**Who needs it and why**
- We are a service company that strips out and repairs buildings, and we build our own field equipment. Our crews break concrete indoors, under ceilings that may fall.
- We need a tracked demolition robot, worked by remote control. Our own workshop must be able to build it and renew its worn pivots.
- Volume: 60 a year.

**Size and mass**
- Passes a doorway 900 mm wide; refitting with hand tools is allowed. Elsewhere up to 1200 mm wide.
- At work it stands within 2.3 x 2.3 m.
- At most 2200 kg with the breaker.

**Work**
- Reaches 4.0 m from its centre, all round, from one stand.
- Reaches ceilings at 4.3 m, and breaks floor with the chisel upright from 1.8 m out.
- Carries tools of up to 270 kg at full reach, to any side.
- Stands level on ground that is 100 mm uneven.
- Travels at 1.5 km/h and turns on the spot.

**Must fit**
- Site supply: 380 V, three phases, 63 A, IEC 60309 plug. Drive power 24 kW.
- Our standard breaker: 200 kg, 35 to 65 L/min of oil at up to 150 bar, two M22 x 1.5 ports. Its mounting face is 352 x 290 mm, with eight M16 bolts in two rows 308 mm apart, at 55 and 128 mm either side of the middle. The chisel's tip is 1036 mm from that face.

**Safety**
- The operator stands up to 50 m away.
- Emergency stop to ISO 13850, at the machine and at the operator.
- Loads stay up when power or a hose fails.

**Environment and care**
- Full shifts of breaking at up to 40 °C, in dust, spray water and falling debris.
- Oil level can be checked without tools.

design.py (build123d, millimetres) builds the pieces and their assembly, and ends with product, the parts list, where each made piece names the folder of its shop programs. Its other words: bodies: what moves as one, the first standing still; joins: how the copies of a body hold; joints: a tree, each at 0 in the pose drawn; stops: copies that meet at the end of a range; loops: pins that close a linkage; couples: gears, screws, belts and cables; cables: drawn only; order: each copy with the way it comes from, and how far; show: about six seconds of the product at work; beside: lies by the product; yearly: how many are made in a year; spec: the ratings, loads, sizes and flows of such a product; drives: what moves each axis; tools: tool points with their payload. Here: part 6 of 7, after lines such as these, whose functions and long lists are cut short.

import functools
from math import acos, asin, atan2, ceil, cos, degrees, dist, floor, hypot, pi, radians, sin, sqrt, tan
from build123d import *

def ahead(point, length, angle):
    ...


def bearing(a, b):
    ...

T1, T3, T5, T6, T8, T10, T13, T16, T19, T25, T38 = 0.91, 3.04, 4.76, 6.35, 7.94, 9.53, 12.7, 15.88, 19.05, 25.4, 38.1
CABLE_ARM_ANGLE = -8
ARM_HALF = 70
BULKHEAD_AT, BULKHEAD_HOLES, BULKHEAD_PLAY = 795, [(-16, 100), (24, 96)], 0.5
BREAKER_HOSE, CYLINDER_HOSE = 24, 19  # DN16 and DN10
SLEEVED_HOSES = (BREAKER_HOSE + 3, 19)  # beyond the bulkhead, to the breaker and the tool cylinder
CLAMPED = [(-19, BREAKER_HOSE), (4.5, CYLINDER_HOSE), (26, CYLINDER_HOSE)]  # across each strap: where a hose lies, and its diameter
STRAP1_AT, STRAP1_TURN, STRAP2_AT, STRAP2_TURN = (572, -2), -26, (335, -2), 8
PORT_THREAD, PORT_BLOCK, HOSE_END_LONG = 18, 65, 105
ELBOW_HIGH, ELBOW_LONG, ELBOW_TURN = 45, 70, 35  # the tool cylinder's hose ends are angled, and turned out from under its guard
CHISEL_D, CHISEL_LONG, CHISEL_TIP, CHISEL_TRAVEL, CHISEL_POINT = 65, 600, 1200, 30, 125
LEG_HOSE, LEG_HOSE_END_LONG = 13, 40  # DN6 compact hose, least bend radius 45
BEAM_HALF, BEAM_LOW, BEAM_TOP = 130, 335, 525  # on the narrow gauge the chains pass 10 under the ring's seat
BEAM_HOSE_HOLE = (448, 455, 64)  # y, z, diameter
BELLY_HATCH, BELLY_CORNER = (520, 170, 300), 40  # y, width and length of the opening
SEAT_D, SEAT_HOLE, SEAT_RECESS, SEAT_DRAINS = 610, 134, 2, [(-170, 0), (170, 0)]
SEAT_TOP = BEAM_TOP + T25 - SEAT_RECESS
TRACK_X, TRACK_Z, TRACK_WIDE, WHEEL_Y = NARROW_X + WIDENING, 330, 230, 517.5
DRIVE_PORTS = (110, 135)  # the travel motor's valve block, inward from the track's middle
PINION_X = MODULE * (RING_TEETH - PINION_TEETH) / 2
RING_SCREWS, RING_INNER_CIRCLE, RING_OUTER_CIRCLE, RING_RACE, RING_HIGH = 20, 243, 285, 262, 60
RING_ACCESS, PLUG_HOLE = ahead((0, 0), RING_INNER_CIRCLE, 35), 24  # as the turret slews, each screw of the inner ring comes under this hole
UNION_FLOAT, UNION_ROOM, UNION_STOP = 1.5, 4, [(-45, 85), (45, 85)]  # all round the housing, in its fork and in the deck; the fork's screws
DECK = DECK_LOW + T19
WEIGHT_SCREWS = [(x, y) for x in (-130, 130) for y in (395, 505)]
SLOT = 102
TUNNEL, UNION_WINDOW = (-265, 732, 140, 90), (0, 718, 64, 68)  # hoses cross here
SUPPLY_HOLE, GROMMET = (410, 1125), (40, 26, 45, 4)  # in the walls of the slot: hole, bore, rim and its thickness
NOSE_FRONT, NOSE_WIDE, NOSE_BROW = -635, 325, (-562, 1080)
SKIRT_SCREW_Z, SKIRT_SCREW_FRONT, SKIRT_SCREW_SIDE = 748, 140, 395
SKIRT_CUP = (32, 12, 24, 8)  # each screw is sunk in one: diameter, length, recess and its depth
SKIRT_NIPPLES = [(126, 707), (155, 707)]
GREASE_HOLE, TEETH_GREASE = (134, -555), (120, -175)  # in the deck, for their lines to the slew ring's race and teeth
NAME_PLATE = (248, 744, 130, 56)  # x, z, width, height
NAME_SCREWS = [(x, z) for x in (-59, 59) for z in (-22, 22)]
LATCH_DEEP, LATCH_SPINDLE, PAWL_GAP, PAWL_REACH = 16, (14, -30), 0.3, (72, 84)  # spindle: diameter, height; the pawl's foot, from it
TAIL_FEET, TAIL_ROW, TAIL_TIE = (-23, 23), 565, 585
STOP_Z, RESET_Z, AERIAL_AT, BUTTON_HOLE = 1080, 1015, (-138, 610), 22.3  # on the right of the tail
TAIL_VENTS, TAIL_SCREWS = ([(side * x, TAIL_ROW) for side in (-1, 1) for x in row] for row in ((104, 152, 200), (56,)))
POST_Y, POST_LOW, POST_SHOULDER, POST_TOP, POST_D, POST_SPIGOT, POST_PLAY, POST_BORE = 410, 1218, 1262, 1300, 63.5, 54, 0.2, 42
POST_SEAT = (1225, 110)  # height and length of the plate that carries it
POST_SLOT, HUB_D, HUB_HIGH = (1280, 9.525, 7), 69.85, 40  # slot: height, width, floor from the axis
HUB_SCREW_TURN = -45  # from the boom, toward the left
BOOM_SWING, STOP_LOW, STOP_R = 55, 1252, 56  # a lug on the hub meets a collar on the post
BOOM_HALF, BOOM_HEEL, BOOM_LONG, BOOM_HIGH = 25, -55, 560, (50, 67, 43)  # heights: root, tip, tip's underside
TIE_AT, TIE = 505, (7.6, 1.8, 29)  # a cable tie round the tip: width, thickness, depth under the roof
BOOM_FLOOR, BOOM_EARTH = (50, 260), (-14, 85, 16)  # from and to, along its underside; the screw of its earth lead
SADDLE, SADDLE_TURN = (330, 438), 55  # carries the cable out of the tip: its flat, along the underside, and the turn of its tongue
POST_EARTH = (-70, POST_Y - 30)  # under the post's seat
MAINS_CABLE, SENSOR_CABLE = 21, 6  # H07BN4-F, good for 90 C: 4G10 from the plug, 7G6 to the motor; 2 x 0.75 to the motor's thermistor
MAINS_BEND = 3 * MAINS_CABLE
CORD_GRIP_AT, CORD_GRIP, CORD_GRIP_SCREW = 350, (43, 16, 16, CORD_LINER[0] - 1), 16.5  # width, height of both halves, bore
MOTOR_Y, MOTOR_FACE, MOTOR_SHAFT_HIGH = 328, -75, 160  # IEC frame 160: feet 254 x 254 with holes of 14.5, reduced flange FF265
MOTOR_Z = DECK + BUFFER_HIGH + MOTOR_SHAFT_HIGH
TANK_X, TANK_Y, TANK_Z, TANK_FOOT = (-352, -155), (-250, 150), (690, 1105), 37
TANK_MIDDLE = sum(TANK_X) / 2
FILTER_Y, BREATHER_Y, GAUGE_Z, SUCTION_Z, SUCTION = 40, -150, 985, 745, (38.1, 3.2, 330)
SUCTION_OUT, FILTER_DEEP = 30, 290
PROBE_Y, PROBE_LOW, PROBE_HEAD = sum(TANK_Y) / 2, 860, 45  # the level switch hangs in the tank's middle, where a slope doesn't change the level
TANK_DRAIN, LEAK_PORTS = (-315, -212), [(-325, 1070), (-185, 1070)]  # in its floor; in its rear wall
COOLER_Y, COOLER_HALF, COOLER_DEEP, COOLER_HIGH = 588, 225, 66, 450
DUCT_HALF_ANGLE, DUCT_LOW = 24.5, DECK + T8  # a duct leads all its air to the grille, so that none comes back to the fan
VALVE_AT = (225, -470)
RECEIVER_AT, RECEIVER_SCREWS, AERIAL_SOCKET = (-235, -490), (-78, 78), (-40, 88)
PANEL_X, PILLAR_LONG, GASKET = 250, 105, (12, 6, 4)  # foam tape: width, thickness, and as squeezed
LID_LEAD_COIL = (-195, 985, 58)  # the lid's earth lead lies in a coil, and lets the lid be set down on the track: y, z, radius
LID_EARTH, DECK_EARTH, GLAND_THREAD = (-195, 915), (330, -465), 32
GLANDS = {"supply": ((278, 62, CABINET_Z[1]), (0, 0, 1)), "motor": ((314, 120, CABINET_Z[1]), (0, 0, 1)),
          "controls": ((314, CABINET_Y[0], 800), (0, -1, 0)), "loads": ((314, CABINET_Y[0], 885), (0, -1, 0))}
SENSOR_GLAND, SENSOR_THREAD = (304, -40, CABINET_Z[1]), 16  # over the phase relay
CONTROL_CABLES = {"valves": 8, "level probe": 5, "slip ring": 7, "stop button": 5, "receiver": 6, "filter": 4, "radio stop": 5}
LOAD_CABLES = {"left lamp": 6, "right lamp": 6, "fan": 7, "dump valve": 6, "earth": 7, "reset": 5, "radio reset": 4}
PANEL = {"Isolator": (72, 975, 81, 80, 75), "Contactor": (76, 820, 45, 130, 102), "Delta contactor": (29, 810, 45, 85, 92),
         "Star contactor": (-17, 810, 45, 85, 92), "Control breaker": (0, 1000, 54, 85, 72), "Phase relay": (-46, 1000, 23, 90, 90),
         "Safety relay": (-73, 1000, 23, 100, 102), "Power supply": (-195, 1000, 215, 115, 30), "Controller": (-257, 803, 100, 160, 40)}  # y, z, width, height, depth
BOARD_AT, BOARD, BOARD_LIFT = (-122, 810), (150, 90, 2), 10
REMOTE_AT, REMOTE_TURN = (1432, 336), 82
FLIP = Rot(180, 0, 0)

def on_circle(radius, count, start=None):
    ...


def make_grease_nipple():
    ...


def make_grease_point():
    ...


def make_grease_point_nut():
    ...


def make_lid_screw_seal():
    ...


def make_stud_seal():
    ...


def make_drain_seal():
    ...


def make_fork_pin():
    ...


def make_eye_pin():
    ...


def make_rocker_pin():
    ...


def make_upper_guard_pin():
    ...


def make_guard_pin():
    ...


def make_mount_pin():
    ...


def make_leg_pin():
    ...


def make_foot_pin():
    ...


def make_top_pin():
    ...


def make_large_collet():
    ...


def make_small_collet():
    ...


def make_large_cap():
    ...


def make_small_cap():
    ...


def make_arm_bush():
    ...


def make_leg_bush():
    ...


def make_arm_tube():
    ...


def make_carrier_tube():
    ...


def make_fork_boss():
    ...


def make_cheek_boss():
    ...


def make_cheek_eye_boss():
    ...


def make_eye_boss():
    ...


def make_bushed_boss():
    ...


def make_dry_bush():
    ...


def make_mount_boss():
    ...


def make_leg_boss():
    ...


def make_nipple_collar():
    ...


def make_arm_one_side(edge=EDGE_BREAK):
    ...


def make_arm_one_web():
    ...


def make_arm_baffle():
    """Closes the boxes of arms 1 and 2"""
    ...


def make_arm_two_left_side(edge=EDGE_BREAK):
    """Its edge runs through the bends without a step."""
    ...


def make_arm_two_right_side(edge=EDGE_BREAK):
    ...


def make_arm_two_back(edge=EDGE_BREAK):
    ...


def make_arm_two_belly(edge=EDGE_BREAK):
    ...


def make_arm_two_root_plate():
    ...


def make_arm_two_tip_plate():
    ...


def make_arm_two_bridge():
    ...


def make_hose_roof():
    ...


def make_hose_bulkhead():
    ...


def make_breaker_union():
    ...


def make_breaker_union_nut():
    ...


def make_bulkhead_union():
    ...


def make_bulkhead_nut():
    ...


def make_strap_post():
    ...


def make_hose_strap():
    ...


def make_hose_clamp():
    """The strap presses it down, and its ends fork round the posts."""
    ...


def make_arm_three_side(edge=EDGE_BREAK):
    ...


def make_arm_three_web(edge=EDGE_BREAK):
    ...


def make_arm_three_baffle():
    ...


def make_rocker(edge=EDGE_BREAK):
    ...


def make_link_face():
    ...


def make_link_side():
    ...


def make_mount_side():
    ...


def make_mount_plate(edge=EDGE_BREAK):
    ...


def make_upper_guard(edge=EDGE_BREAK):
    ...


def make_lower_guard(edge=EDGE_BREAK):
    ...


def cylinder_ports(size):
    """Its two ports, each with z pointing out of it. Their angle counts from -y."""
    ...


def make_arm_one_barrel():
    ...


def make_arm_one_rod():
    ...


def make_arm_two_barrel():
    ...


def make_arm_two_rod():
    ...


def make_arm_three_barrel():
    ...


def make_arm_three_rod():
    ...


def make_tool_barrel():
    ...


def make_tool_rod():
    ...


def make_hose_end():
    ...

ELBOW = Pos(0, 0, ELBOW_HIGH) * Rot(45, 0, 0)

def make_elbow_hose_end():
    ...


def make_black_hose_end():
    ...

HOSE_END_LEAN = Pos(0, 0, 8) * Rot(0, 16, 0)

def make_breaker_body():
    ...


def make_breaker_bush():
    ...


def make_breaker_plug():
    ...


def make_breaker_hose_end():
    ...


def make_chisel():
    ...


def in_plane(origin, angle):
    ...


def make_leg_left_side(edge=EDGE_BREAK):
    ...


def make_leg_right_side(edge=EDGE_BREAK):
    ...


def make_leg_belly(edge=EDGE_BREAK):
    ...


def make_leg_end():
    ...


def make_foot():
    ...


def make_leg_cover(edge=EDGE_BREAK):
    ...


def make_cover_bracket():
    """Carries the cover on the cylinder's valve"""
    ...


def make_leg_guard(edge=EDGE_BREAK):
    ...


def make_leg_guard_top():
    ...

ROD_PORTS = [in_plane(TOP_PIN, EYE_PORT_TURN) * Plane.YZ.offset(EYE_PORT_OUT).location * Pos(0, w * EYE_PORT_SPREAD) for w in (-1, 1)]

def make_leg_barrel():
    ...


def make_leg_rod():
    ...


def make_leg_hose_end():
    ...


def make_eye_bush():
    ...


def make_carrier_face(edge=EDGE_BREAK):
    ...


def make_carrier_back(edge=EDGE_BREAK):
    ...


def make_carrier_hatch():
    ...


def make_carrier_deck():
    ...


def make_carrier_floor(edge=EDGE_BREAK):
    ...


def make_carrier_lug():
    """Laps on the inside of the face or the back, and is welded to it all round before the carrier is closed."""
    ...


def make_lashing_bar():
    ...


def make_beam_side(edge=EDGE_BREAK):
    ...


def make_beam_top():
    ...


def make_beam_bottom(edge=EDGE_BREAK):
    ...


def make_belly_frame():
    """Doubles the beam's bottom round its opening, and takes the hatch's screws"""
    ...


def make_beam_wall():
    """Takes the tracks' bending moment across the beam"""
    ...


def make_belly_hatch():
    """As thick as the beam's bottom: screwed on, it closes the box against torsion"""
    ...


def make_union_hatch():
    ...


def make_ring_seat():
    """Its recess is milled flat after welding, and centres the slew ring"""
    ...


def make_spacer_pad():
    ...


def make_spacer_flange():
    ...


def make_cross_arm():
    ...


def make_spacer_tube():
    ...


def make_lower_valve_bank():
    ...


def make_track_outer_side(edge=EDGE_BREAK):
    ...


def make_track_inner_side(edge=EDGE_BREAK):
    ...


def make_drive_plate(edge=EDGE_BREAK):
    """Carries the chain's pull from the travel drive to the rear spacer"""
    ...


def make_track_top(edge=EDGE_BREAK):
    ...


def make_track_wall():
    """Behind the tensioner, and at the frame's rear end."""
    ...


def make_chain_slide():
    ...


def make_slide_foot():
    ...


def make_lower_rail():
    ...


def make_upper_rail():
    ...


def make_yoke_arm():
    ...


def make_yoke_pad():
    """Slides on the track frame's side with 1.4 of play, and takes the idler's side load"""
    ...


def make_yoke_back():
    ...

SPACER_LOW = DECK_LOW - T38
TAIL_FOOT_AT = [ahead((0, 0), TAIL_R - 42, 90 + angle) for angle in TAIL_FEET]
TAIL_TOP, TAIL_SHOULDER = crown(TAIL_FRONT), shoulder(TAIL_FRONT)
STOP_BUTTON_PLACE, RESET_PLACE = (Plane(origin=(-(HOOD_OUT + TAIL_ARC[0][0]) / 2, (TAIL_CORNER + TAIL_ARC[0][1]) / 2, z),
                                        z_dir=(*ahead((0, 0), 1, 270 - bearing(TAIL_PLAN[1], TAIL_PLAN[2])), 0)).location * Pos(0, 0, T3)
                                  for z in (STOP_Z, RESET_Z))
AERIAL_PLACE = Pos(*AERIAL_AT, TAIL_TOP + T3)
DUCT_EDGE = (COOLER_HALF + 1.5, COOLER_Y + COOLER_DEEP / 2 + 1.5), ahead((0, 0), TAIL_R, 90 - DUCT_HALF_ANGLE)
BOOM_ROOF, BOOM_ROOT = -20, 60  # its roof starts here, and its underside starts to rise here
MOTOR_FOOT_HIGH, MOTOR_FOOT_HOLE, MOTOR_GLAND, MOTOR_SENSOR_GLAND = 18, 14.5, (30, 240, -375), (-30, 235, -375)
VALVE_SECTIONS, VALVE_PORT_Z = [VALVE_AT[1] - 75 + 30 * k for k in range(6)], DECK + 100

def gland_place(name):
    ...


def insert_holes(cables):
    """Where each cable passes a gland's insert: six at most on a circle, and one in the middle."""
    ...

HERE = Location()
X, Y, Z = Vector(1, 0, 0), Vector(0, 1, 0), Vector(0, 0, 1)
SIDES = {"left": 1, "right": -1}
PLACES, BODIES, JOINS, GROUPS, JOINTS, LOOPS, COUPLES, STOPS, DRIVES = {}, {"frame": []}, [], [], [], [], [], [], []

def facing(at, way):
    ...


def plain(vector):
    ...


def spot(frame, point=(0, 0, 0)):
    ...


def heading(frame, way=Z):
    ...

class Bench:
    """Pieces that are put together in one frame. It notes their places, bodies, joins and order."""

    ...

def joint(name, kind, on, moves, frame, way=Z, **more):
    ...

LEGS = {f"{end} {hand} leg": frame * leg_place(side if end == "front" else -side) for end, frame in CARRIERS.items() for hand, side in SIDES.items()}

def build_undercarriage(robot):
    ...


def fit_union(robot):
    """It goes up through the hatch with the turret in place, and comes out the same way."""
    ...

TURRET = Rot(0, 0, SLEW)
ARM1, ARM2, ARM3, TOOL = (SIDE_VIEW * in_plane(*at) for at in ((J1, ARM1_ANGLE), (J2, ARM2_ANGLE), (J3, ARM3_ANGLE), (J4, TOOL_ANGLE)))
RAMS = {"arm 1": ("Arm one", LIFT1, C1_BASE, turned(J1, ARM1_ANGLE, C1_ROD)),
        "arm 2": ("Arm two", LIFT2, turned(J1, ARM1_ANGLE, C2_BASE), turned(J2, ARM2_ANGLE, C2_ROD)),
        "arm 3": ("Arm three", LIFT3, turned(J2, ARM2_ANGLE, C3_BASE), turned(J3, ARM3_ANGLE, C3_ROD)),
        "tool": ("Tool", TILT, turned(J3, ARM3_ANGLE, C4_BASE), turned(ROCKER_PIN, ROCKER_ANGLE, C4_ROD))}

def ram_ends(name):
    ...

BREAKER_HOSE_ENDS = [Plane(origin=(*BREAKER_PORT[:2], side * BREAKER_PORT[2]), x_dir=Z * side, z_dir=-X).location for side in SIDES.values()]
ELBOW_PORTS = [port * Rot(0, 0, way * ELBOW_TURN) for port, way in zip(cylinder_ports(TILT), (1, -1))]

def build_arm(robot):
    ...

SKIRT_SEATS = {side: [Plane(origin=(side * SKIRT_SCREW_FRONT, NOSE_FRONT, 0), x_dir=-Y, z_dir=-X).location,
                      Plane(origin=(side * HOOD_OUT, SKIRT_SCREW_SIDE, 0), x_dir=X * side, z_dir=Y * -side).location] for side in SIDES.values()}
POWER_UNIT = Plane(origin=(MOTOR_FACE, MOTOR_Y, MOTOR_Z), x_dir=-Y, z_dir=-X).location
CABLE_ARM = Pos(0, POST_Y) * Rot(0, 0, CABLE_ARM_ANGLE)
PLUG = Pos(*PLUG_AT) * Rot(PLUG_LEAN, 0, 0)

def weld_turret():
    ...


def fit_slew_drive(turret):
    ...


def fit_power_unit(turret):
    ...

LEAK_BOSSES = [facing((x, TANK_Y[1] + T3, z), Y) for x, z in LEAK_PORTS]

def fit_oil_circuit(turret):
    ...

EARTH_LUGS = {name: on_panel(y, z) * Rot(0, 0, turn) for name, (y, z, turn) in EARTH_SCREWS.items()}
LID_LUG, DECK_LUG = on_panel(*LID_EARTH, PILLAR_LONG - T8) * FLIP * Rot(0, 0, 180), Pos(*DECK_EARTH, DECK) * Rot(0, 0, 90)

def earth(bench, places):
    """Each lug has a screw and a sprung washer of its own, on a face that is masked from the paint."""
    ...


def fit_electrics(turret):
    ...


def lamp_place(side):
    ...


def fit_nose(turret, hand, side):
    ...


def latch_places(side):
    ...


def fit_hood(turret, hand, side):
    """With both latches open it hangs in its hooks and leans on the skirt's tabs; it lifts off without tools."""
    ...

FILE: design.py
def fit_skirt(turret, hand, side):
    skirt = Bench(f"{hand} skirt", TURRET, "turret")
    band = skirt.put(f"{hand.title()} skirt")
    for latch in latch_places(side):
        skirt.put("Skirt tab", latch * Pos(0, LATCH_SPINDLE[1], -T3), X * -side, 80, weld=[band])
    cups = [seat * facing((-SKIRT_CUP[1], SKIRT_SCREW_Z, 0), X) for seat in SKIRT_SEATS[side]]
    for cup in cups:
        skirt.put("Skirt cup", cup, Vector(heading(cup, -Z)), 60, weld=[band])
    if side > 0:
        points = [facing((x, NOSE_FRONT - T3, z), -Y) for x, z in SKIRT_NIPPLES]
        skirt.push("Grease point", points)
        skirt.step([skirt.copy("Grease point nut", place) for place in points], Y, 30)
        plate = Pos(NAME_PLATE[0], NOSE_FRONT - T3, NAME_PLATE[1]) * Plane.XZ.location
        skirt.push("Name plate", [plate])
        skirt.screw("Button screw", 3, 6, [plate * Pos(*at, T1) for at in NAME_SCREWS])
    turret.take(skirt, [Y * -23, Z * -18, X * side * 12, Y * -140, X * side * 400])
    turret.screw("Bolt", 8, 20, [cup * Pos(0, 0, SKIRT_CUP[1] - SKIRT_CUP[3]) for cup in cups])


def fit_covers(turret):
    tail = Bench("tail", TURRET, "turret")
    grille = tail.put("Tail grille")
    posts = [tail.put(f"{hand.title()} tail post", HERE, X * side, weld=[grille]) for hand, side in SIDES.items()]
    walls = []
    for side in SIDES.values():
        near, far = (Vector(side * x, y, DUCT_LOW) for x, y in DUCT_EDGE)
        walls.append(tail.put("Duct side", Plane(origin=near, x_dir=far - near, z_dir=(far - near).cross(Z)).location, -Y, weld=[grille]))
    tail.put("Duct top", Pos(0, 0, DECK + COOLER_HIGH - T3), -Y, weld=[grille, *walls])
    tail.put("Tail cap", weld=[grille, *posts])
    for angle in TAIL_FEET:
        tail.put("Tail foot", Rot(0, 0, 90 + angle) * Pos(0, 0, DECK), -Z, weld=[grille])
    tail.through_panel("Stop button", STOP_BUTTON_PLACE, "Stop button nut")
    tail.through_panel("Reset button", RESET_PLACE)
    tail.through_panel("Aerial", AERIAL_PLACE)
    turret.take(tail, Y, 400)
    turret.screw("Bolt", 8, 20, [Pos(*at, DECK + T6) for at in TAIL_FOOT_AT], by=[Z * 430, Y * -300, Z * 300])
    turret.screw("Button screw", 8, 12, [Pos(*at, TAIL_TOP + T3) for at in TAIL_SCREWS])

    for hand, side in SIDES.items():
        fit_nose(turret, hand, side)
        fit_hood(turret, hand, side)
        fit_skirt(turret, hand, side)


BOOM_CABLE = Pos(0, BOOM_ROOF, BOOM_HIGH[0]) * Rot(bearing((BOOM_ROOF, BOOM_HIGH[0]), (BOOM_LONG, BOOM_HIGH[1])), 0, 0) * Pos(0, -BOOM_ROOF, -CORD_GRIP[1])
BOOM_UNDERSIDE = Pos(0, BOOM_ROOT) * Rot(bearing((BOOM_ROOT, 0), (BOOM_LONG, BOOM_HIGH[2])), 0, 0)
BOOM_LUG, POST_LUG = Pos(*BOOM_EARTH) * Rot(0, 0, -90) * FLIP, Pos(*POST_EARTH, POST_SEAT[0]) * Rot(0, 0, 90) * FLIP


def fit_cable_arm(turret, collar):
    arm, top = Bench("cable arm", TURRET * CABLE_ARM), Pos(0, 0, POST_SHOULDER + HUB_HIGH)
    hub = arm.put("Cable hub", Rot(0, 0, HUB_SCREW_TURN))
    stop = arm.put("Hub lug", HERE, -Y, weld=[hub])
    boom = arm.put("Cable boom", top, weld=[hub])
    arm.put("Cable boom floor", top * BOOM_UNDERSIDE * Pos(0, sum(BOOM_FLOOR) / 2), -Z, weld=[boom])
    arm.put("Cable saddle", top * BOOM_UNDERSIDE, -Z, weld=[boom])
    arm.put("Boom earth pad", top * Pos(0, *BOOM_EARTH[1:]), -Z, weld=[boom])
    grip = top * BOOM_CABLE * Pos(0, CORD_GRIP_AT) * Plane.XZ.location
    arm.put("Cord grip seat", grip, -Z, weld=[boom])
    earth(arm, [top * BOOM_LUG])
    arm.put("Cord grip liner", grip, -Z)
    arm.put("Cord grip cap", grip * FLIP, -Z)
    arm.screw("Button screw", 5, 25, [grip * facing((x, -CORD_GRIP[2], 0), -Y) for x in (-CORD_GRIP_SCREW, CORD_GRIP_SCREW)])
    arm.steps.append({"put": [arm.copy("Cable tie", top * BOOM_CABLE * Pos(0, TIE_AT) * Plane.XZ.location, tie=[boom])], "in_place": "tied"})
    turret.take(arm)
    turret.screw("Cap screw", 8, 12, [CABLE_ARM * Rot(0, 0, HUB_SCREW_TURN) * facing((0, HUB_D / 2, POST_SLOT[0]), Y)], arm.body)
    ends = [way * BOOM_SWING - CABLE_ARM_ANGLE for way in (-1, 1)]
    joint("cable arm", "hinge", "turret", arm.body, arm.frame * top, range=ends, holds_by="load")  # the trailing cable swings it
    STOPS.extend({"joint": "cable arm", "at": at, "between": [stop, collar]} for at in ends)
    turret.step([turret.copy(piece, PLUG, arm.body) for piece in ("Supply plug", "Supply plug ring", "Supply socket")], Y)


def build_robot():
    robot = Bench("robot", HERE, "frame")
    build_undercarriage(robot)
    turret = Bench("turret", TURRET)
    turret.steps = robot.steps
    weldment, collar = weld_turret()
    turret.take(weldment, Z, 400)
    turret.put("Deck plug", Pos(*RING_ACCESS, DECK), press=["Deck-1"])
    for way, by in ((-1, Z * 600), (1, Y * 600)):  # hexagon heads: a flat ring spanner checks them under tank, cabinet and motor
        turret.screw("Bolt", 12, 70, [Pos(x, y, DECK) for x, y in on_circle(RING_OUTER_CIRCLE, RING_SCREWS) if y * way > 0], by=[by])
    turret.put("Counterweight", Pos(0, 0, SPACER_LOW), [Z * -10, X * 700])
    turret.screw("Cap screw", 16, 50, [Pos(*at, DECK) for at in WEIGHT_SCREWS])
    turret.put("Union stop", Pos(0, 0, DECK), [Y * 100, Z * 20, Y * 200])
    turret.screw("Cap screw", 10, 20, [Pos(*at, DECK + T6) for at in UNION_STOP])
    fit_union(robot)
    fit_slew_drive(turret)
    breaker = build_arm(robot)
    fit_power_unit(turret)
    fit_oil_circuit(turret)
    fit_electrics(turret)
    fit_covers(turret)
    fit_cable_arm(turret, collar)
    remote = robot.step([robot.copy(piece, in_plane(REMOTE_AT, REMOTE_TURN)) for piece in ("Control box", "Control box stop", "Belt pad",
            "Belt tab", "Belt strap")])
    return GROUPS + robot.steps, breaker, remote


ORDER, BREAKER_COPY, REMOTE_COPIES = build_robot()


# ======== Hoses and cables
# Oil, 65 L/min at 170 bar: tank, pump, valve banks, cooler, filter, tank. The upper bank feeds the four arm cylinders, the slew motor and the
# breaker; the lower bank the travel motors and the legs. The union's four ways carry its pressure, return, load signal and leak oil.
# The pump's line, the return and the breaker's two lines are DN16 all the way: 5.5 m/s, and 7 bar lost in them at full flow.
# Load-holding valves and spring brakes hold every axis. Only the fittings on the arm and the tank are drawn
# Air: in through the slots in the walls of the arm's slot, past cabinet and motor, through fan, cooler and duct, and out of the tail's grille.
# Rail 380 V, 3 phases and earth, 63 A plug, 10 mm2: isolator with fuses > star-delta starter > motor, 47 A, 110 A as it starts.
#   Each winding, 27 A, lies between the line contactor with its overload relay and the delta or star contactor, so either side alone cuts it off.
#   The isolator also feeds the control breaker, 4 A, and that the phase relay and the power supply.
#   The earth core goes to the cabinet's panel; leads of their own go on to the motor, the deck and the lid, and from the turret frame to the boom.
# Rail 24 V, 14.6 A, from the power supply to the distribution board, 2.5 mm2:
#   controller, fuse 7.5 A > receiver, coils of the upper bank by the valve cable, and of the lower bank by CAN through the slip ring
#   lamps, 2 x 1.1 A, fuse 5 A, and cooler fan, 3.8 A, fuse 5 A > MOSFET outputs of the board, switched by the controller
#   safety relay, fuse 3 A. Its contacts, each on a lead of its own: A > line contactor; B > star and delta contactors, and the dump valve, which is
#   open when dead; C > the supply of all valve coils, in the controller
# Stop: the tail's stop button and the receiver's stop output, two channels each, and the phase relay drop the safety relay; so does a loss of mains.
# Reset: the relay closes again when a reset button is pressed and let go: the control box's, through the receiver's reset contact and its own lead,
#   or the tail's, which lies in parallel. So the operator restarts it from where he stands after a stop, a lost link or a dip in the mains. The tail's
#   stop button latches, and bars both until it is pulled out; so does a welded contactor, by the mirror contacts in the reset loop. A reset starts nothing.
# Start: the controller reads the relay's state, and forgets its start whenever that drops. On a fresh start signal from the control box it switches
#   the contactors' coils on through the board, and shuts the dump valve once the motor runs in delta. It switches them off on the control box's
#   off signal, when the overload relay trips, and when the oil has been low or hot for 5 s; the override button then gives 30 s to back out.
# Inputs: the pressure sensor (valve cable), the level probe and the filter's switch go to the controller, the motor's thermistor by a lead of its own
#   to the phase relay, the aerial on the tail to the receiver.
HOSE, SLEEVE, LEAD, EARTH = "black rubber", "#a9abad plastic", "black plastic", "green plastic"
FLOWING = 2000  # a bend radius that leaves no straights
CABLES = []


def on(body, frame, *corners, side=1):
    """Corners of a route on one body. On the right side of a link, side is -1."""
    return [(body, Vector(spot(frame, (x, y, side * z)))) for x, y, z in corners]


def on_turret(*corners):
    return on("turret", TURRET, *corners)


def out_of(body, place, start, straight):
    """The first two corners of a route that leaves a fitting along its z axis."""
    return on(body, place, (0, 0, start), (0, 0, start + straight))


def lay(d, finish, route, radius=None, free=()):
    """A hose or cable along the route, with its corners rounded. Where it comes onto a body that is named in free, it flexes in the first bend too."""
    bodies, corners = zip(*route)
    legs = [b - a for a, b in zip(corners, corners[1:])]
    halves = [0, *(tan(radians(a.get_angle(b)) / 2) for a, b in zip(legs, legs[1:])), 0]
    radii = [min(radius or 4.5 * d, leg.length / (halves[k] + halves[k + 1] + 1e-9)) for k, leg in enumerate(legs)]  # what each leg has room for
    ways, through = [leg.normalized() for leg in legs], []
    for k, way in enumerate(ways):
        tight = [min(radii[max(k - 1 + end, 0):k + 1 + end]) for end in (0, 1)]
        back = [half * (r if r < 4.5 * d else radii[k]) for half, r in zip(halves[k:], tight)]
        if halves[k] > 0.4 and tight[0] <= 4.5 * d:  # the middle of a sharp bend
            middle = corners[k] + (way - ways[k - 1]).normalized() * tight[0] * (hypot(1, halves[k]) - 1)
            through.append([bodies[k], plain(middle), plain((way + ways[k - 1]).normalized())])
        ends = [(bodies[k], corners[k] + way * back[0]), (bodies[k + 1], corners[k + 1] - way * back[1])]
        if (ends[1][1] - ends[0][1]).length < d / 2:
            ends = ends[1:] if k == len(legs) - 1 else ends[:1]
        through += [[body, plain(point), plain(way)] for body, point in ends if not through or dist(point, through[-1][1]) > 1]
    for body in free:
        del through[[point[0] for point in through].index(body)]
    CABLES.append({"d": d, "finish": finish, "through": through})


def hose_end(name, side):
    """From the fitting on that side of an arm cylinder."""
    port, *lengths = (ELBOW_PORTS[side > 0] * ELBOW, ELBOW_LONG, 60) if name == "tool" else (cylinder_ports(RAMS[name][1])[side < 0], HOSE_END_LONG, 45)
    return out_of(f"{name} barrel", ram_ends(name)[0] * port, *lengths)


def valve_port(section, outer, high, lean=0):
    x, y = VALVE_AT[0] + (22 if outer else -22), VALVE_SECTIONS[section]
    return (x, y, VALVE_PORT_Z), (x, y + lean, high)


# By section of the upper valve bank and its port, inner or outer: the height of a hose's arch, and the x at which it comes down. The arches are nested.
ARCHES = {(0, False): (985, 190), (0, True): (1003, 170), (1, False): (950, 195), (1, True): (968, 173), (2, True): (931, 168), (3, True): (910, 192),
          (4, True): (886, 208)}


def to_tunnel(section, outer, y, z):
    """From a port of the upper valve bank over an arch, and into the tunnel at (y, z)."""
    high, x = ARCHES[section, outer]
    return on_turret(*valve_port(section, outer, high, 0 if section else 22), (x, y, high), (x, y, z))


# Three spiral-wrapped hoses on each side, for the breaker, the tool cylinder and arm 3. From the valve or the tunnel to the clamp on arm 1 they run free,
# through the guarded window, and are long enough to bend no tighter than 90 at any angle of arm 1. They stay within its slot up to the hoods' crown.
HOSE_SECTIONS, TUNNEL_PLACES = (4, 3, 2), [(-266, 706), (-321, 722), (-321, 746)]
# Each loop: its corner in the nose, its corner on arm 1, and the straight before the clamp
NOSE_LOOPS = {1: [((145, -380, 910), (66, -545, 1034), 205), ((140, -434, 897), (53, -607, 1096), 186), ((219, -443, 923), (-44, -636, 1175), 106)],
              -1: [((-273, -301, 863), (-41, -536, 949), 191), ((-206, -503, 833), (-78, -504, 1035), 154), ((-237, -531, 866), (-63, -503, 1074), 155)]}
ARM_HOSES = [([(760, -84, 84), (850, -98, 138)], [(-50, -104, 140), (30, -152, 126), (130, -136, 110), (215, -64, 90)], [(590, -16, 100)]),
             ([(745, -58, 84), (835, -78, 160)], [(-36, -76, 164), (36, -122, 146), (124, -110, 122), (212, -38, 96)], [(590, 24, 96)]),
             ([(725, -32, 84), (815, -58, 180)], [(-18, -54, 184), (42, -96, 164), (122, -84, 134), (208, -14, 102)], [(590, 52, 86), (770, 84, 87)])]
SAGGING = [(545, 78, 112), (670, 132, 110), (775, 142, 100), (835, 104, 92)]  # the last corners of the lowest one on the right
# Sleeved hoses to the breaker, in the turret's frame; the right one bows forward
BREAKER_HOSES = {1: [(128, -1234, 1958), (235, -1520, 1935), (320, -1825, 1825), (290, -1925, 1552), (205, -1890, 1250)],
                 -1: [(-130, -1230, 1965), (-175, -1480, 1950), (-215, -1800, 1760), (-225, -2030, 1520), (-215, -2060, 1300)]}
TOOL_HOSE = [(118, -1210, 1912), (178, -1420, 1928), (268, -1596, 1817), (272, -1758, 1782)]
# Two black ties on the left pair, drawn as cords: the link, the middle, the way of the hoses, the way across, and half the length and width
HOSE_TIES = [("arm 2", (187, -1406, 1929), (0.34, -0.93, -0.1), (0.35, 0, 0.93), 31, 15), ("arm 3", (249, -1704, 1793), (0.7, 0.7, 0.15), (0, 0, 1), 11, 11)]


def through_clamp(body, frame, at, turn, k, side, lead=45):
    across, d = CLAMPED[k]
    return on(body, frame * in_plane(at, turn), *((along, across, ARM_HALF + d / 2) for along in (-lead, 0, 45)), side=side)

def lay_arm_hoses(side):
    for k, (section, (y, z), (bow, bend, lead), (first, loop, last)) in enumerate(zip(HOSE_SECTIONS, TUNNEL_PLACES, NOSE_LOOPS[side], ARM_HOSES)):
        if side > 0:
            start = on_turret(*valve_port(section, False, VALVE_PORT_Z + 65), bow)
        else:
            start = to_tunnel(section, True, y, z) + on_turret((-SLOT, y, z), (-SLOT - 120, y, z), bow)
        if side < 0 and k == 2:
            last = SAGGING
        route = start + on("arm 1", TURRET, bend) + through_clamp("arm 1", ARM1, STRAP1_AT, STRAP1_TURN, k, side, lead) + on("arm 1", ARM1, *first, side=side)
        route += on("arm 2", ARM2, *loop, side=side) + through_clamp("arm 2", ARM2, STRAP2_AT, STRAP2_TURN, k, side) + on("arm 2", ARM2, *last, side=side)
        end = on("arm 2", ARM2, (BULKHEAD_AT - T6 / 2 - 90, *BULKHEAD_HOLES[k]), side=side) if k < 2 else hose_end("arm 3", side)[::-1]
        lay(CLAMPED[k][1], HOSE, route + end, FLOWING, free=("arm 1", "arm 2"))
    leaving = [on("arm 2", ARM2, *((BULKHEAD_AT + T6 / 2 + along, *hole) for along in (105, 150)), side=side) for hole in BULKHEAD_HOLES]
    bow = BREAKER_HOSES[side]
    breaker = out_of("tool", TOOL * BREAKER_HOSE_ENDS[side < 0] * HOSE_END_LEAN, 62, 110)
    lay(SLEEVED_HOSES[0], SLEEVE, leaving[0] + on("arm 2", TURRET, *bow[:2]) + on("arm 3", TURRET, *bow[2:]) + breaker[::-1], FLOWING)
    bow = [(side * x, y, z) for x, y, z in TOOL_HOSE]
    lay(SLEEVED_HOSES[1], SLEEVE, leaving[1] + on("arm 2", TURRET, *bow[:2]) + on("arm 3", TURRET, *bow[2:]) + hose_end("tool", side)[::-1], FLOWING)

    y, z, x = -282 + 11 * side, 700 + 22 * (side > 0), 26 * side
    lay(16, HOSE, to_tunnel(1, side > 0, y - 8, 700 + 24 * (side > 0)) + on_turret((x, y - 8, z), (x, -400, 680), (x, -498, 680)) +
        on("arm 1", TURRET, (x, -505, 880)) + hose_end("arm 2", side)[::-1])
    lay(16, HOSE, to_tunnel(0, side > 0, y + 42, 724 + 24 * (side > 0)) + on_turret((x, y + 42, z + 26), (1.3 * x, -290, 900), (1.6 * x, -170, 975)) +
        hose_end("arm 1", side)[::-1])


def tie_hoses():
    for body, at, way, across, long, wide in HOSE_TIES:
        frame = TURRET * Plane(origin=at, x_dir=across, z_dir=way).location
        lay(3, LEAD, on(body, frame, *((x * long, y * wide, 0) for x, y in ((0, -1), (1, -1), (1, 1), (-1, 1), (-1, -1), (0, -1)))), FLOWING)


def lay_power_unit_hoses():
    inlet, cooler_top, filter_z = VALVE_AT[1] + 108, DECK + COOLER_HIGH, TANK_Z[1] + T3 + T8 + T6 + 40
    lay(45, HOSE, on_turret((TANK_MIDDLE, TANK_Y[1] + SUCTION_OUT, SUCTION_Z), (TANK_MIDDLE, MOTOR_Y - 58, SUCTION_Z)))
    lay(BREAKER_HOSE, HOSE, on_turret((-232, MOTOR_Y, MOTOR_Z + 66), (-232, MOTOR_Y, 1020), (-120, 165, 990), (150, 150, 985), (150, -100, 1020),
                                      (172, -335, 1070), (258, inlet, 995), (258, inlet, 850), (213, inlet, 790), (213, inlet, VALVE_PORT_Z)))
    lay(10, HOSE, on_turret((-290, MOTOR_Y, MOTOR_Z + 105), (-290, MOTOR_Y, 1040), (-120, 200, 1015), (175, 180, 1012), (175, -100, 1045), (195, -338, 1097),
                            (270, inlet + 16, 1050), (270, inlet + 16, 850), (225, inlet + 14, 790), (225, inlet + 14, VALVE_PORT_Z)))
    lay(BREAKER_HOSE, HOSE, on_turret((237, inlet, VALVE_PORT_Z), (237, inlet, 788), (283, inlet, 842), (283, inlet, 1100), (283, inlet + 60, 1170), (205, -100, 1175),
                                      (205, COOLER_Y + 16, 1215), (205, COOLER_Y + 16, cooler_top)))
    lay(BREAKER_HOSE, HOSE, on_turret((-205, COOLER_Y, cooler_top), (-205, COOLER_Y, 1205), (TANK_MIDDLE, 330, 1190), (TANK_MIDDLE, 200, filter_z),
                            (TANK_MIDDLE, FILTER_Y + 38, filter_z)))
    for outer, x, z in ((False, PINION_X - 18, 845), (True, PINION_X + 18, 862)):  # slew motor
        lay(13, HOSE, on_turret(*valve_port(5, outer, z), (130, -385, z), (130, -215, z), (x, -145, 845), (x, -80, 845)))
    low, high = UNION_WINDOW[1] - 16, UNION_WINDOW[1] + 12  # to and from the union
    leaks = [out_of("turret", TURRET * boss, T13 + HOSE_END_LONG, straight)[::-1] for boss, straight in zip(LEAK_BOSSES, (170, 60))]
    lay(19, HOSE, on_turret((-60, 13, low), (-139, 13, low), (-139, 13, 930), (-139, 200, 965), (-215, MOTOR_Y - 20, 1000), (-215, MOTOR_Y - 20, MOTOR_Z + 66)))
    lay(19, HOSE, on_turret((-60, -13, low), (-139, -13, low), (-139, -13, 1145), (-139, 548, 1165), (60, COOLER_Y - 18, 1180), (205, COOLER_Y - 18, 1180),
                            (205, COOLER_Y - 18, cooler_top)))
    lay(10, HOSE, on_turret((-60, 13, high), (-118, 13, high), (-118, 40, 1000), (-135, 230, 1045), (-268, MOTOR_Y + 15, 1050),
                            (-268, MOTOR_Y + 15, MOTOR_Z + 105)))
    lay(10, HOSE, on_turret((-60, -13, high), (-118, -13, high), (-118, -13, 1070), (-118, 331, 1070)) + leaks[1])
    lay(13, HOSE, on_turret((LEAK_PORTS[0][0], MOTOR_Y + 58, MOTOR_Z + 10), (LEAK_PORTS[0][0], 441, MOTOR_Z + 10)) + leaks[0])  # the pump's leak oil
    race, teeth = ([(x, NOSE_FRONT + back, z) for back in (14 - T3, 52)] for x, z in SKIRT_NIPPLES)  # grease for the slew ring
    lay(6, LEAD, on_turret(*race, (*GREASE_HOLE, 690), (*GREASE_HOLE, 618), (60, -380, 625), (60, -380, 580), (60, -sqrt((SEAT_D / 2) ** 2 - 60 ** 2), 580)))
    x, y = TEETH_GREASE
    lay(6, LEAD, on_turret(*teeth, (x, -520, 690), (x, -440, 668), (x, y - 85, 668), (x, y - 45, 700), (x, y, 700), (x, y, SEAT_TOP + RING_HIGH + 8)))


# Each leg's two hoses hang from the rod's eye in a free loop inside the carrier, and bend no tighter than 55 as the leg folds:
# their place in the beam, and the loop's corners
LEG_LOOPS = [(50, (-263, 0, 45), (-209, -21, -84)), (25, (-250, 1, 60), (-236, -44, -66))]


def lay_lower_hoses():
    front, rear, hole_y, hole_z = BELLY_HATCH[0] - 125, BELLY_HATCH[0] + 125, *BEAM_HOSE_HOLE[:2]
    port_x = TRACK_X - sum(DRIVE_PORTS) / 2
    for x, d, finish in ((-22, 19, HOSE), (22, 19, HOSE), (0, 7, LEAD)):  # from the union and its slip ring
        lay(d, finish, on("frame", HERE, (x, 0, BEAM_TOP - 45), (x, 0, 390), (x, 255, 390), (x, 330, 455), (x, front, 455)))
    for x in (-11, 11):  # load signal and leak oil
        lay(10, HOSE, on("frame", HERE, (x, 24, BEAM_TOP - 45), (x, 24, 412), (x, 250, 412), (x, 320, 482), (x, front, 482)))
    for side in SIDES.values():
        for way in (-1, 1):
            y, port = hole_y + 13 * way, WHEEL_Y + 18 * way
            lay(16, HOSE, on("frame", HERE, (side * 70, y, hole_z), (side * 160, y, hole_z), (side * port_x, port, hole_z),
                             (side * port_x, port, TRACK_Z + 40)))
        lay(10, HOSE, on("frame", HERE, (side * 70, hole_y, hole_z + 19), (side * 160, hole_y, hole_z + 19),
                         (side * port_x, WHEEL_Y + 36, hole_z + 19),
                         (side * port_x, WHEEL_Y + 36, TRACK_Z + 40)))  # leak oil
    for name, frame in LEGS.items():
        side, end = (1 if value > 0 else -1 for value in list(frame.position)[:2])
        outward = 1 if heading(frame)[1] * end > 0 else -1  # the way of the leg's z axis
        for port, (x, *loop) in zip(ROD_PORTS[::outward], LEG_LOOPS):
            beam = [(side * x, end * y, 452) for y in (rear, rear + 48)]
            if end < 0:  # from the bank, through both walls of the beam
                beam = [(side * (x + 32), y, z) for y, z in ((front, 452), (300, 438), (-400, 438))] + [(side * x, -560, 452)] + beam[1:]
            eye = out_of(f"{name} rod", frame * port, LEG_HOSE_END_LONG, 41)
            lay(LEG_HOSE, HOSE, eye + on("frame", frame, *loop, side=outward) + on("frame", HERE, *beam[::-1]), FLOWING)


def terminal(name, along, way, deep=0.45):
    """A terminal on top (1) or underneath (-1) of a unit in the cabinet, and a point that stands off from it."""
    y, z, _, high, depth = PANEL[name]
    return [(PANEL_X + deep * depth, y + along, z + way * (high / 2 + off)) for off in (0, 26)]


def through_gland(name, x, y, inside, outside):
    return on("turret", TURRET * gland_place(name), (x, y, -inside), (x, y, outside))


def from_lug(place, straight=24):
    return on("turret", TURRET * place, (24, 0, 4), (24 + straight, 0, 4))


def lay_mains():
    boom = TURRET * CABLE_ARM * Pos(0, 0, POST_SHOULDER + HUB_HIGH)
    (x, y, z), (mx, my, _) = GLANDS["supply"][0], GLANDS["motor"][0]
    inside, motor = z - 11, spot(POWER_UNIT, MOTOR_GLAND)
    saddle = on("cable arm", boom * BOOM_UNDERSIDE, *((0, SADDLE[1] + along, T5 + MAINS_CABLE / 2) for along in (MAINS_BEND * tan(radians(41)), -65)))
    lay(MAINS_CABLE, LEAD, out_of("cable arm", TURRET * PLUG, 0, 110) + saddle + on("cable arm", boom * BOOM_CABLE, (0, -7, 0)) +
        on_turret((0, POST_Y - 3, SUPPLY_HOLE[1]), (190, *SUPPLY_HOLE), (x - 12, 290, 1203), (x, y, 1203), (x, y, inside)), MAINS_BEND)
    side = BOOM_EARTH[0] - 1.5
    lay(7, EARTH, on("cable arm", boom * BOOM_LUG, (24, 0, 4)) + on("cable arm", boom, (side, 0, BOOM_EARTH[2] - 4)) +
        on_turret((side, POST_Y, 1165), (-45, POST_Y + 65, 1165), (POST_EARTH[0], POST_Y + 65, POST_SEAT[0] - 4)) + from_lug(POST_LUG)[:1])
    lay(MAINS_CABLE, LEAD, on_turret((mx, my, inside), (mx, my, 1185), (*motor[:2], 1185), motor), 70)
    lay(7, EARTH, from_lug(EARTH_LUGS["supply"], 16) + on_turret((x - 7, y + 4, z - 40), (x - 7, y, inside)))
    lay(7, EARTH, from_lug(EARTH_LUGS["motor"]) + on_turret((mx, my + 7, 1000), (mx, my + 7, inside)))
    *middle, radius = LID_LEAD_COIL
    coil = [(298 + 7 * k, *ahead(middle, radius * sqrt(2), 45 + 90 * k)) for k in range(6)]
    slack = on_turret((*coil[0][:2], 925), *coil, (340, middle[0] - radius, LID_EARTH[1]))
    lay(7, EARTH, from_lug(EARTH_LUGS["lid"], 42) + slack + from_lug(LID_LUG)[:1], radius)
    for k in (-1, 0, 1):  # the three phases
        lay(7, LEAD, on_turret((x + 2, y + 7 * k, inside), terminal("Isolator", 20 * k, 1)[0]))
        lay(7, LEAD, on_turret(terminal("Isolator", 20 * k, -1)[0], terminal("Contactor", 14 * k, 1, 0.33)[0]))
        for name, deep, low, y_up in (("Contactor", 0.55, 735, my - 3), ("Delta contactor", 0.6, 722, my + 4)):  # both ends of a winding
            start = terminal(name, 14 * k, -1, deep + 0.06 * k - 0.03)[0]
            lay(5, LEAD, on_turret(start, (*start[:2], low), (mx + 6 * k, y_up, low), (mx + 6 * k, y_up, inside)))
        for a, b, way, level in (("Contactor", "Delta contactor", 1, 906), ("Delta contactor", "Star contactor", -1, 742)):  # bridges
            ends = [terminal(name, 14 * k, way, (44 + 6 * k if way > 0 else 32 + 6 * k) / PANEL[name][4])[0] for name in (a, b)]
            lay(5, LEAD, on_turret(ends[0], (*ends[0][:2], level), (*ends[1][:2], level), ends[1]))
    links = [(("Isolator", -32, -1), ("Control breaker", 18, -1)), (("Control breaker", 0, 1), ("Phase relay", 0, 1)),
             (("Control breaker", -18, 1, 0.2), ("Power supply", 60, 1)),
             (("Phase relay", 5, -1), ("Safety relay", 6, -1))]
    for source, load in links:
        a, b = terminal(*source), terminal(*load)
        level = 1068 if source[2] > 0 else min(a[1][2], b[1][2]) + 8
        lay(4, LEAD, on_turret(a[0], (*a[0][:2], level), (*b[0][:2], level), b[0]))
    (sx, sy, _), winding = SENSOR_GLAND, spot(POWER_UNIT, MOTOR_SENSOR_GLAND)
    lay(SENSOR_CABLE, LEAD, on_turret(terminal("Phase relay", 6, 1, 0.6)[0], (sx, sy, 1150), (340, 40, 1150), (340, 290, 1150), (*winding[:2], 1150), winding))


def lay_controls():
    board = lambda y, z: [(PANEL_X + BOARD_LIFT + BOARD[2] + 5, BOARD_AT[0] + y, BOARD_AT[1] + z * (BOARD[1] / 2 + off)) for off in (0, 24)]
    lay(6, "red plastic", on_turret(*terminal("Power supply", 15, -1, 0.57), *board(-56, 1)[::-1]))
    for unit, along, y, level in (("Safety relay", -8, -10, 915), ("Safety relay", 0, 55, 925), ("Contactor", -17, 11, 900), ("Star contactor", -14, 37, 884)):
        end, start = terminal(unit, along, -1 if unit == "Safety relay" else 1, 17 / PANEL[unit][4])[0], board(y, 1)[0]
        lay(4, LEAD, on_turret(start, (*start[:2], level), (*end[:2], level), end))  # contacts A and B, and the coils
    for y, along, level in ((-54, 34, 712), (30, 18, 706)):  # the controller's supply, and its outputs
        start, end = board(y, -1)[0], terminal("Controller", along, -1)[0]
        lay(5, LEAD, on_turret(start, (*start[:2], level), (*end[:2], level), end))
    start, end = terminal("Safety relay", -7, -1, 0.3)[0], terminal("Controller", 35, 1, 0.6)[0]
    lay(5, LEAD, on_turret(start, (*start[:2], 930), (*end[:2], 930), end))  # contact C, and the relay's state
    mirrors = [terminal("Safety relay", 7, -1, 0.3)[0], *(terminal(name, 0, 1, 0.25)[0] for name in ("Star contactor", "Delta contactor", "Contactor"))]
    for start, end in zip(mirrors, mirrors[1:]):  # the feedback loop
        lay(3, LEAD, on_turret(start, (*start[:2], 912), (*end[:2], 912), end))
    socket = (RECEIVER_AT[0] + AERIAL_SOCKET[0], RECEIVER_AT[1])
    lay(5, LEAD, on_turret((*socket, DECK + AERIAL_SOCKET[1]), (*socket, 1000), (-315, -290, 1150), (-315, 470, 1165), (-250, AERIAL_AT[1], 1190), (*AERIAL_AT, 1190),
                           spot(AERIAL_PLACE, (0, 0, -13))))

    x = GLANDS["controls"][0][0]
    tunnel = lambda y: [(275, -381, 1082 + y), (122, -381, 1082 + y), (122, y, 772), (-135, y, 768)]
    over = lambda at, z: [(at + 85, -400, z + 60), (at + 85, -400, 1110), (at + 85, -320, 1110), (at, -200, 1110), (at, 440, 1100), (at - 60, 500, 1040)]
    controller = lambda k: [(PANEL_X + PANEL["Controller"][4], -250, 770 + 12 * k), (x, -250, 770 + 12 * k)]
    relay = lambda along: [*terminal("Safety relay", along, -1, 0.6), (x + 20, -110, 830 + along), (x + 6, -250, 815 + along)]
    receiver = lambda y, at: [*tunnel(y), (-170, -380, 760), (at, -380, 700), (at, RECEIVER_AT[1] + 63, 700)]
    probe = TANK_Z[1] + T3 + T8 + T6 + PROBE_HEAD - 15
    signals = {"valves": (controller(0), [(352, -400, 775), (352, -400, DECK + 45), (VALVE_AT[0] + 82, -400, DECK + 45)]),
               "level probe": (controller(1), [*tunnel(-282), (-135, -215, probe), (TANK_MIDDLE + 60, -110, probe), (TANK_MIDDLE, PROBE_Y - 55, probe),
                                               (TANK_MIDDLE, PROBE_Y - 17, probe)]),
               "slip ring": (controller(2), [(310, -418, 828), (250, -383, 828), (150, -381, 828), (150, -300, 885), (150, -190, 900), (190, 60, 900),
                                             (60, 60, 885), (0, 15, 866), (0, 15, DECK + 165)]),
               "receiver": (controller(3), receiver(-292, -220)),
               "filter": (controller(4), [*tunnel(-274), (-135, -200, 1135), (-165, FILTER_Y, 1168), (TANK_MIDDLE + 38, FILTER_Y, 1168)]),
               "stop button": (relay(-6), [*over(226, 800), (-260, 500, 1080), spot(STOP_BUTTON_PLACE, (0, 0, -80)), spot(STOP_BUTTON_PLACE, (0, 0, -47))]),
               "radio stop": (relay(3), receiver(-301, -245))}
    for name, at in insert_holes(CONTROL_CABLES).items():
        start, route = signals[name]
        lay(CONTROL_CABLES[name], LEAD, on_turret(*start) + through_gland("controls", *at, 35, 60) + on_turret(*route))
    lamp = lambda side: [spot(lamp_place(side), (0, 0, z)) for z in (-40, 0)]
    output = lambda y: on_turret(*board(y, -1), (305, *board(y, -1)[1][1:]), (x, -200, 885))
    loads = {"left lamp": (output(-30), on_turret((x, -440, 900), *lamp(1))),
             "right lamp": (output(-10), on_turret(*tunnel(-264), (-150, -400, 800), (-170, -470, 968), *lamp(-1))),
             "fan": (output(10), on_turret(*over(216, 885), (0, 502, 1030), (0, 502, DECK + 300))),
             "dump valve": (output(55), on_turret((345, -425, 870), (345, -425, DECK + 45), (VALVE_AT[0] + 82, -425, DECK + 45))),
             "reset": (on_turret(*terminal("Safety relay", 9, -1, 0.6), (x + 8, -150, 890)),
                       on_turret(*over(236, 885)[:-1], (190, 508, 1020), (-260, 508, 1020), spot(RESET_PLACE, (0, 0, -80)), spot(RESET_PLACE, (0, 0, -47)))),
             "radio reset": (on_turret(*terminal("Safety relay", -3, -1, 0.48), (x + 16, -150, 880)), on_turret(*receiver(-309, -270))),
             "earth": (from_lug(EARTH_LUGS["frame"], 45) + on_turret((x, -231, 890)), on_turret((DECK_EARTH[0], -412, 860)) + from_lug(DECK_LUG, 29)[::-1])}
    for name, at in insert_holes(LOAD_CABLES).items():
        start, route = loads[name]
        lay(LOAD_CABLES[name], EARTH if name == "earth" else LEAD, start + through_gland("loads", *at, 35, 60) + route)


for each_side in SIDES.values():
    lay_arm_hoses(each_side)
lay_power_unit_hoses()
lay_lower_hoses()
lay_mains()
lay_controls()
tie_hoses()


RAISED = {"slew": 8, "arm 1": -12, "arm 2": -20, "arm 3": -25, "tool": 40}
AT_WALL = {"slew": 40, "arm 1": 20, "arm 2": -12, "arm 3": -48, "tool": -35}
BLOWS = [{"move": {"chisel": lift}, "seconds": 0.15} for lift in (CHISEL_TRAVEL, 0) * 2]
SHOW = [{"move": {**RAISED, "rear left leg": 65, "left track": 160, "right track": -160, "pump": 720}, "seconds": 1.4},
        {"move": {**AT_WALL, "rear left leg": 0, "pump": 1440}, "seconds": 1.7}, *BLOWS,
        {"move": {**dict.fromkeys(AT_WALL, 0), "pump": 2160}, "seconds": 1.7}, *BLOWS]


if __name__ == "__main__":
    assembly = Compound(children=[
        *[place * make_grease_nipple() for place in PLACES["Grease nipple"]],  # Grease nipple
        *[place * make_grease_point() for place in PLACES["Grease point"]],  # Grease point
        *[place * make_grease_point_nut() for place in PLACES["Grease point nut"]],  # Grease point nut
        *[place * make_lid_screw_seal() for place in PLACES["Lid screw seal"]],  # Lid screw seal
        *[place * make_stud_seal() for place in PLACES["Stud seal"]],  # Stud seal
        *[place * make_drain_seal() for place in PLACES["Drain seal"]],  # Drain seal
        *[place * make_fork_pin() for place in PLACES["Fork pin"]],  # Fork pin
        *[place * make_eye_pin() for place in PLACES["Eye pin"]],  # Eye pin
        *[place * make_rocker_pin() for place in PLACES["Rocker pin"]],  # Rocker pin
        *[place * make_upper_guard_pin() for place in PLACES["Upper guard pin"]],  # Upper guard pin
        *[place * make_guard_pin() for place in PLACES["Guard pin"]],  # Guard pin
        *[place * make_mount_pin() for place in PLACES["Mount pin"]],  # Mount pin
        *[place * make_leg_pin() for place in PLACES["Leg pin"]],  # Leg pin
        *[place * make_foot_pin() for place in PLACES["Foot pin"]],  # Foot pin
        *[place * make_top_pin() for place in PLACES["Top pin"]],  # Top pin
        *[place * make_large_collet() for place in PLACES["Large collet"]],  # Large collet
        *[place * make_small_collet() for place in PLACES["Small collet"]],  # Small collet
        *[place * make_large_cap() for place in PLACES["Large cap"]],  # Large cap
        *[place * make_small_cap() for place in PLACES["Small cap"]],  # Small cap
        *[place * make_arm_bush() for place in PLACES["Arm bush"]],  # Arm bush
        *[place * make_leg_bush() for place in PLACES["Leg bush"]],  # Leg bush
        *[place * make_arm_tube() for place in PLACES["Arm tube"]],  # Arm tube
        *[place * make_carrier_tube() for place in PLACES["Carrier tube"]],  # Carrier tube
        *[place * make_fork_boss() for place in PLACES["Fork boss"]],  # Fork boss
        *[place * make_cheek_boss() for place in PLACES["Cheek boss"]],  # Cheek boss
        *[place * make_cheek_eye_boss() for place in PLACES["Cheek eye boss"]],  # Cheek eye boss
        *[place * make_eye_boss() for place in PLACES["Eye boss"]],  # Eye boss
        *[place * make_bushed_boss() for place in PLACES["Bushed boss"]],  # Bushed boss
        *[place * make_dry_bush() for place in PLACES["Dry bush"]],  # Dry bush
        *[place * make_mount_boss() for place in PLACES["Mount boss"]],  # Mount boss
        *[place * make_leg_boss() for place in PLACES["Leg boss"]],  # Leg boss
        *[place * make_nipple_collar() for place in PLACES["Nipple collar"]],  # Nipple collar
        *[place * make_arm_one_side() for place in PLACES["Arm one side"]],  # Arm one side
        *[place * make_arm_one_web() for place in PLACES["Arm one web"]],  # Arm one web
        *[place * make_arm_baffle() for place in PLACES["Arm baffle"]],  # Arm baffle
        *[place * make_arm_two_left_side() for place in PLACES["Arm two left side"]],  # Arm two left side
        *[place * make_arm_two_right_side() for place in PLACES["Arm two right side"]],  # Arm two right side
        *[place * make_arm_two_back() for place in PLACES["Arm two back"]],  # Arm two back
        *[place * make_arm_two_belly() for place in PLACES["Arm two belly"]],  # Arm two belly
        *[place * make_arm_two_root_plate() for place in PLACES["Arm two root plate"]],  # Arm two root plate
        *[place * make_arm_two_tip_plate() for place in PLACES["Arm two tip plate"]],  # Arm two tip plate
        *[place * make_arm_two_bridge() for place in PLACES["Arm two bridge"]],  # Arm two bridge
        *[place * make_hose_roof() for place in PLACES["Hose roof"]],  # Hose roof
        *[place * make_hose_bulkhead() for place in PLACES["Hose bulkhead"]],  # Hose bulkhead
        *[place * make_breaker_union() for place in PLACES["Breaker union"]],  # Breaker union
        *[place * make_breaker_union_nut() for place in PLACES["Breaker union nut"]],  # Breaker union nut
        *[place * make_bulkhead_union() for place in PLACES["Bulkhead union"]],  # Bulkhead union
        *[place * make_bulkhead_nut() for place in PLACES["Bulkhead nut"]],  # Bulkhead nut
        *[place * make_strap_post() for place in PLACES["Strap post"]],  # Strap post
        *[place * make_hose_strap() for place in PLACES["Hose strap"]],  # Hose strap
        *[place * make_hose_clamp() for place in PLACES["Hose clamp"]],  # Hose clamp
        *[place * make_arm_three_side() for place in PLACES["Arm three side"]],  # Arm three side
        *[place * make_arm_three_web() for place in PLACES["Arm three web"]],  # Arm three web
        *[place * make_arm_three_baffle() for place in PLACES["Arm three baffle"]],  # Arm three baffle
        *[place * make_rocker() for place in PLACES["Rocker"]],  # Rocker
        *[place * make_link_face() for place in PLACES["Link face"]],  # Link face
        *[place * make_link_side() for place in PLACES["Link side"]],  # Link side
        *[place * make_mount_side() for place in PLACES["Mount side"]],  # Mount side
        *[place * make_mount_plate() for place in PLACES["Mount plate"]],  # Mount plate
        *[place * make_upper_guard() for place in PLACES["Upper guard"]],  # Upper guard
        *[place * make_lower_guard() for place in PLACES["Lower guard"]],  # Lower guard
        *[place * make_arm_one_barrel() for place in PLACES["Arm one barrel"]],  # Arm one barrel
        *[place * make_arm_one_rod() for place in PLACES["Arm one rod"]],  # Arm one rod
        *[place * make_arm_two_barrel() for place in PLACES["Arm two barrel"]],  # Arm two barrel
        *[place * make_arm_two_rod() for place in PLACES["Arm two rod"]],  # Arm two rod
        *[place * make_arm_three_barrel() for place in PLACES["Arm three barrel"]],  # Arm three barrel
        *[place * make_arm_three_rod() for place in PLACES["Arm three rod"]],  # Arm three rod
        *[place * make_tool_barrel() for place in PLACES["Tool barrel"]],  # Tool barrel
        *[place * make_tool_rod() for place in PLACES["Tool rod"]],  # Tool rod
        *[place * make_hose_end() for place in PLACES["Hose end"]],  # Hose end
        *[place * make_elbow_hose_end() for place in PLACES["Elbow hose end"]],  # Elbow hose end
        *[place * make_black_hose_end() for place in PLACES["Black hose end"]],  # Black hose end
        *[place * make_breaker_body() for place in PLACES["Breaker body"]],  # Breaker body
        *[place * make_breaker_bush() for place in PLACES["Breaker bush"]],  # Breaker bush
        *[place * make_breaker_plug() for place in PLACES["Breaker plug"]],  # Breaker plug
        *[place * make_breaker_hose_end() for place in PLACES["Breaker hose end"]],  # Breaker hose end
        *[place * make_chisel() for place in PLACES["Chisel"]],  # Chisel
        *[place * make_leg_left_side() for place in PLACES["Leg left side"]],  # Leg left side
        *[place * make_leg_right_side() for place in PLACES["Leg right side"]],  # Leg right side
        *[place * make_leg_belly() for place in PLACES["Leg belly"]],  # Leg belly
        *[place * make_leg_end() for place in PLACES["Leg end"]],  # Leg end
        *[place * make_foot() for place in PLACES["Foot"]],  # Foot
        *[place * make_leg_cover() for place in PLACES["Leg cover"]],  # Leg cover
        *[place * make_cover_bracket() for place in PLACES["Cover bracket"]],  # Cover bracket
        *[place * make_leg_guard() for place in PLACES["Leg guard"]],  # Leg guard
        *[place * make_leg_guard_top() for place in PLACES["Leg guard top"]],  # Leg guard top
        *[place * make_leg_barrel() for place in PLACES["Leg barrel"]],  # Leg barrel
        *[place * make_leg_rod() for place in PLACES["Leg rod"]],  # Leg rod
        *[place * make_eye_bush() for place in PLACES["Eye bush"]],  # Eye bush
        *[place * make_leg_hose_end() for place in PLACES["Leg hose end"]],  # Leg hose end
        *[place * make_carrier_face() for place in PLACES["Carrier face"]],  # Carrier face
        *[place * make_carrier_back() for place in PLACES["Carrier back"]],  # Carrier back
        *[place * make_carrier_hatch() for place in PLACES["Carrier hatch"]],  # Carrier hatch

        *[place * make_carrier_deck() for place in PLACES["Carrier deck"]],  # Carrier deck
        *[place * make_carrier_floor() for place in PLACES["Carrier floor"]],  # Carrier floor
        *[place * make_carrier_lug() for place in PLACES["Carrier lug"]],  # Carrier lug
        *[place * make_lashing_bar() for place in PLACES["Lashing bar"]],  # Lashing bar
        *[place * make_beam_side() for place in PLACES["Beam side"]],  # Beam side
        *[place * make_beam_top() for place in PLACES["Beam top"]],  # Beam top
        *[place * make_beam_bottom() for place in PLACES["Beam bottom"]],  # Beam bottom
        *[place * make_belly_frame() for place in PLACES["Belly frame"]],  # Belly frame
        *[place * make_beam_wall() for place in PLACES["Beam wall"]],  # Beam wall
        *[place * make_belly_hatch() for place in PLACES["Belly hatch"]],  # Belly hatch
        *[place * make_union_hatch() for place in PLACES["Union hatch"]],  # Union hatch
        *[place * make_ring_seat() for place in PLACES["Ring seat"]],  # Ring seat
        *[place * make_spacer_pad() for place in PLACES["Spacer pad"]],  # Spacer pad
        *[place * make_spacer_flange() for place in PLACES["Spacer flange"]],  # Spacer flange
        *[place * make_cross_arm() for place in PLACES["Cross arm"]],  # Cross arm
        *[place * make_spacer_tube() for place in PLACES["Spacer tube"]],  # Spacer tube
        *[place * make_lower_valve_bank() for place in PLACES["Lower valve bank"]],  # Lower valve bank
        *[place * make_track_outer_side() for place in PLACES["Track outer side"]],  # Track outer side
        *[place * make_track_inner_side() for place in PLACES["Track inner side"]],  # Track inner side
        *[place * make_drive_plate() for place in PLACES["Drive plate"]],  # Drive plate
        *[place * make_track_top() for place in PLACES["Track top"]],  # Track top
        *[place * make_track_wall() for place in PLACES["Track wall"]],  # Track wall
        *[place * make_chain_slide() for place in PLACES["Chain slide"]],  # Chain slide
        *[place * make_slide_foot() for place in PLACES["Slide foot"]],  # Slide foot
        *[place * make_lower_rail() for place in PLACES["Lower rail"]],  # Lower rail
        *[place * make_upper_rail() for place in PLACES["Upper rail"]],  # Upper rail
        *[place * make_yoke_arm() for place in PLACES["Yoke arm"]],  # Yoke arm
        *[place * make_yoke_pad() for place in PLACES["Yoke pad"]],  # Yoke pad
        *[place * make_yoke_back() for place in PLACES["Yoke back"]],  # Yoke back
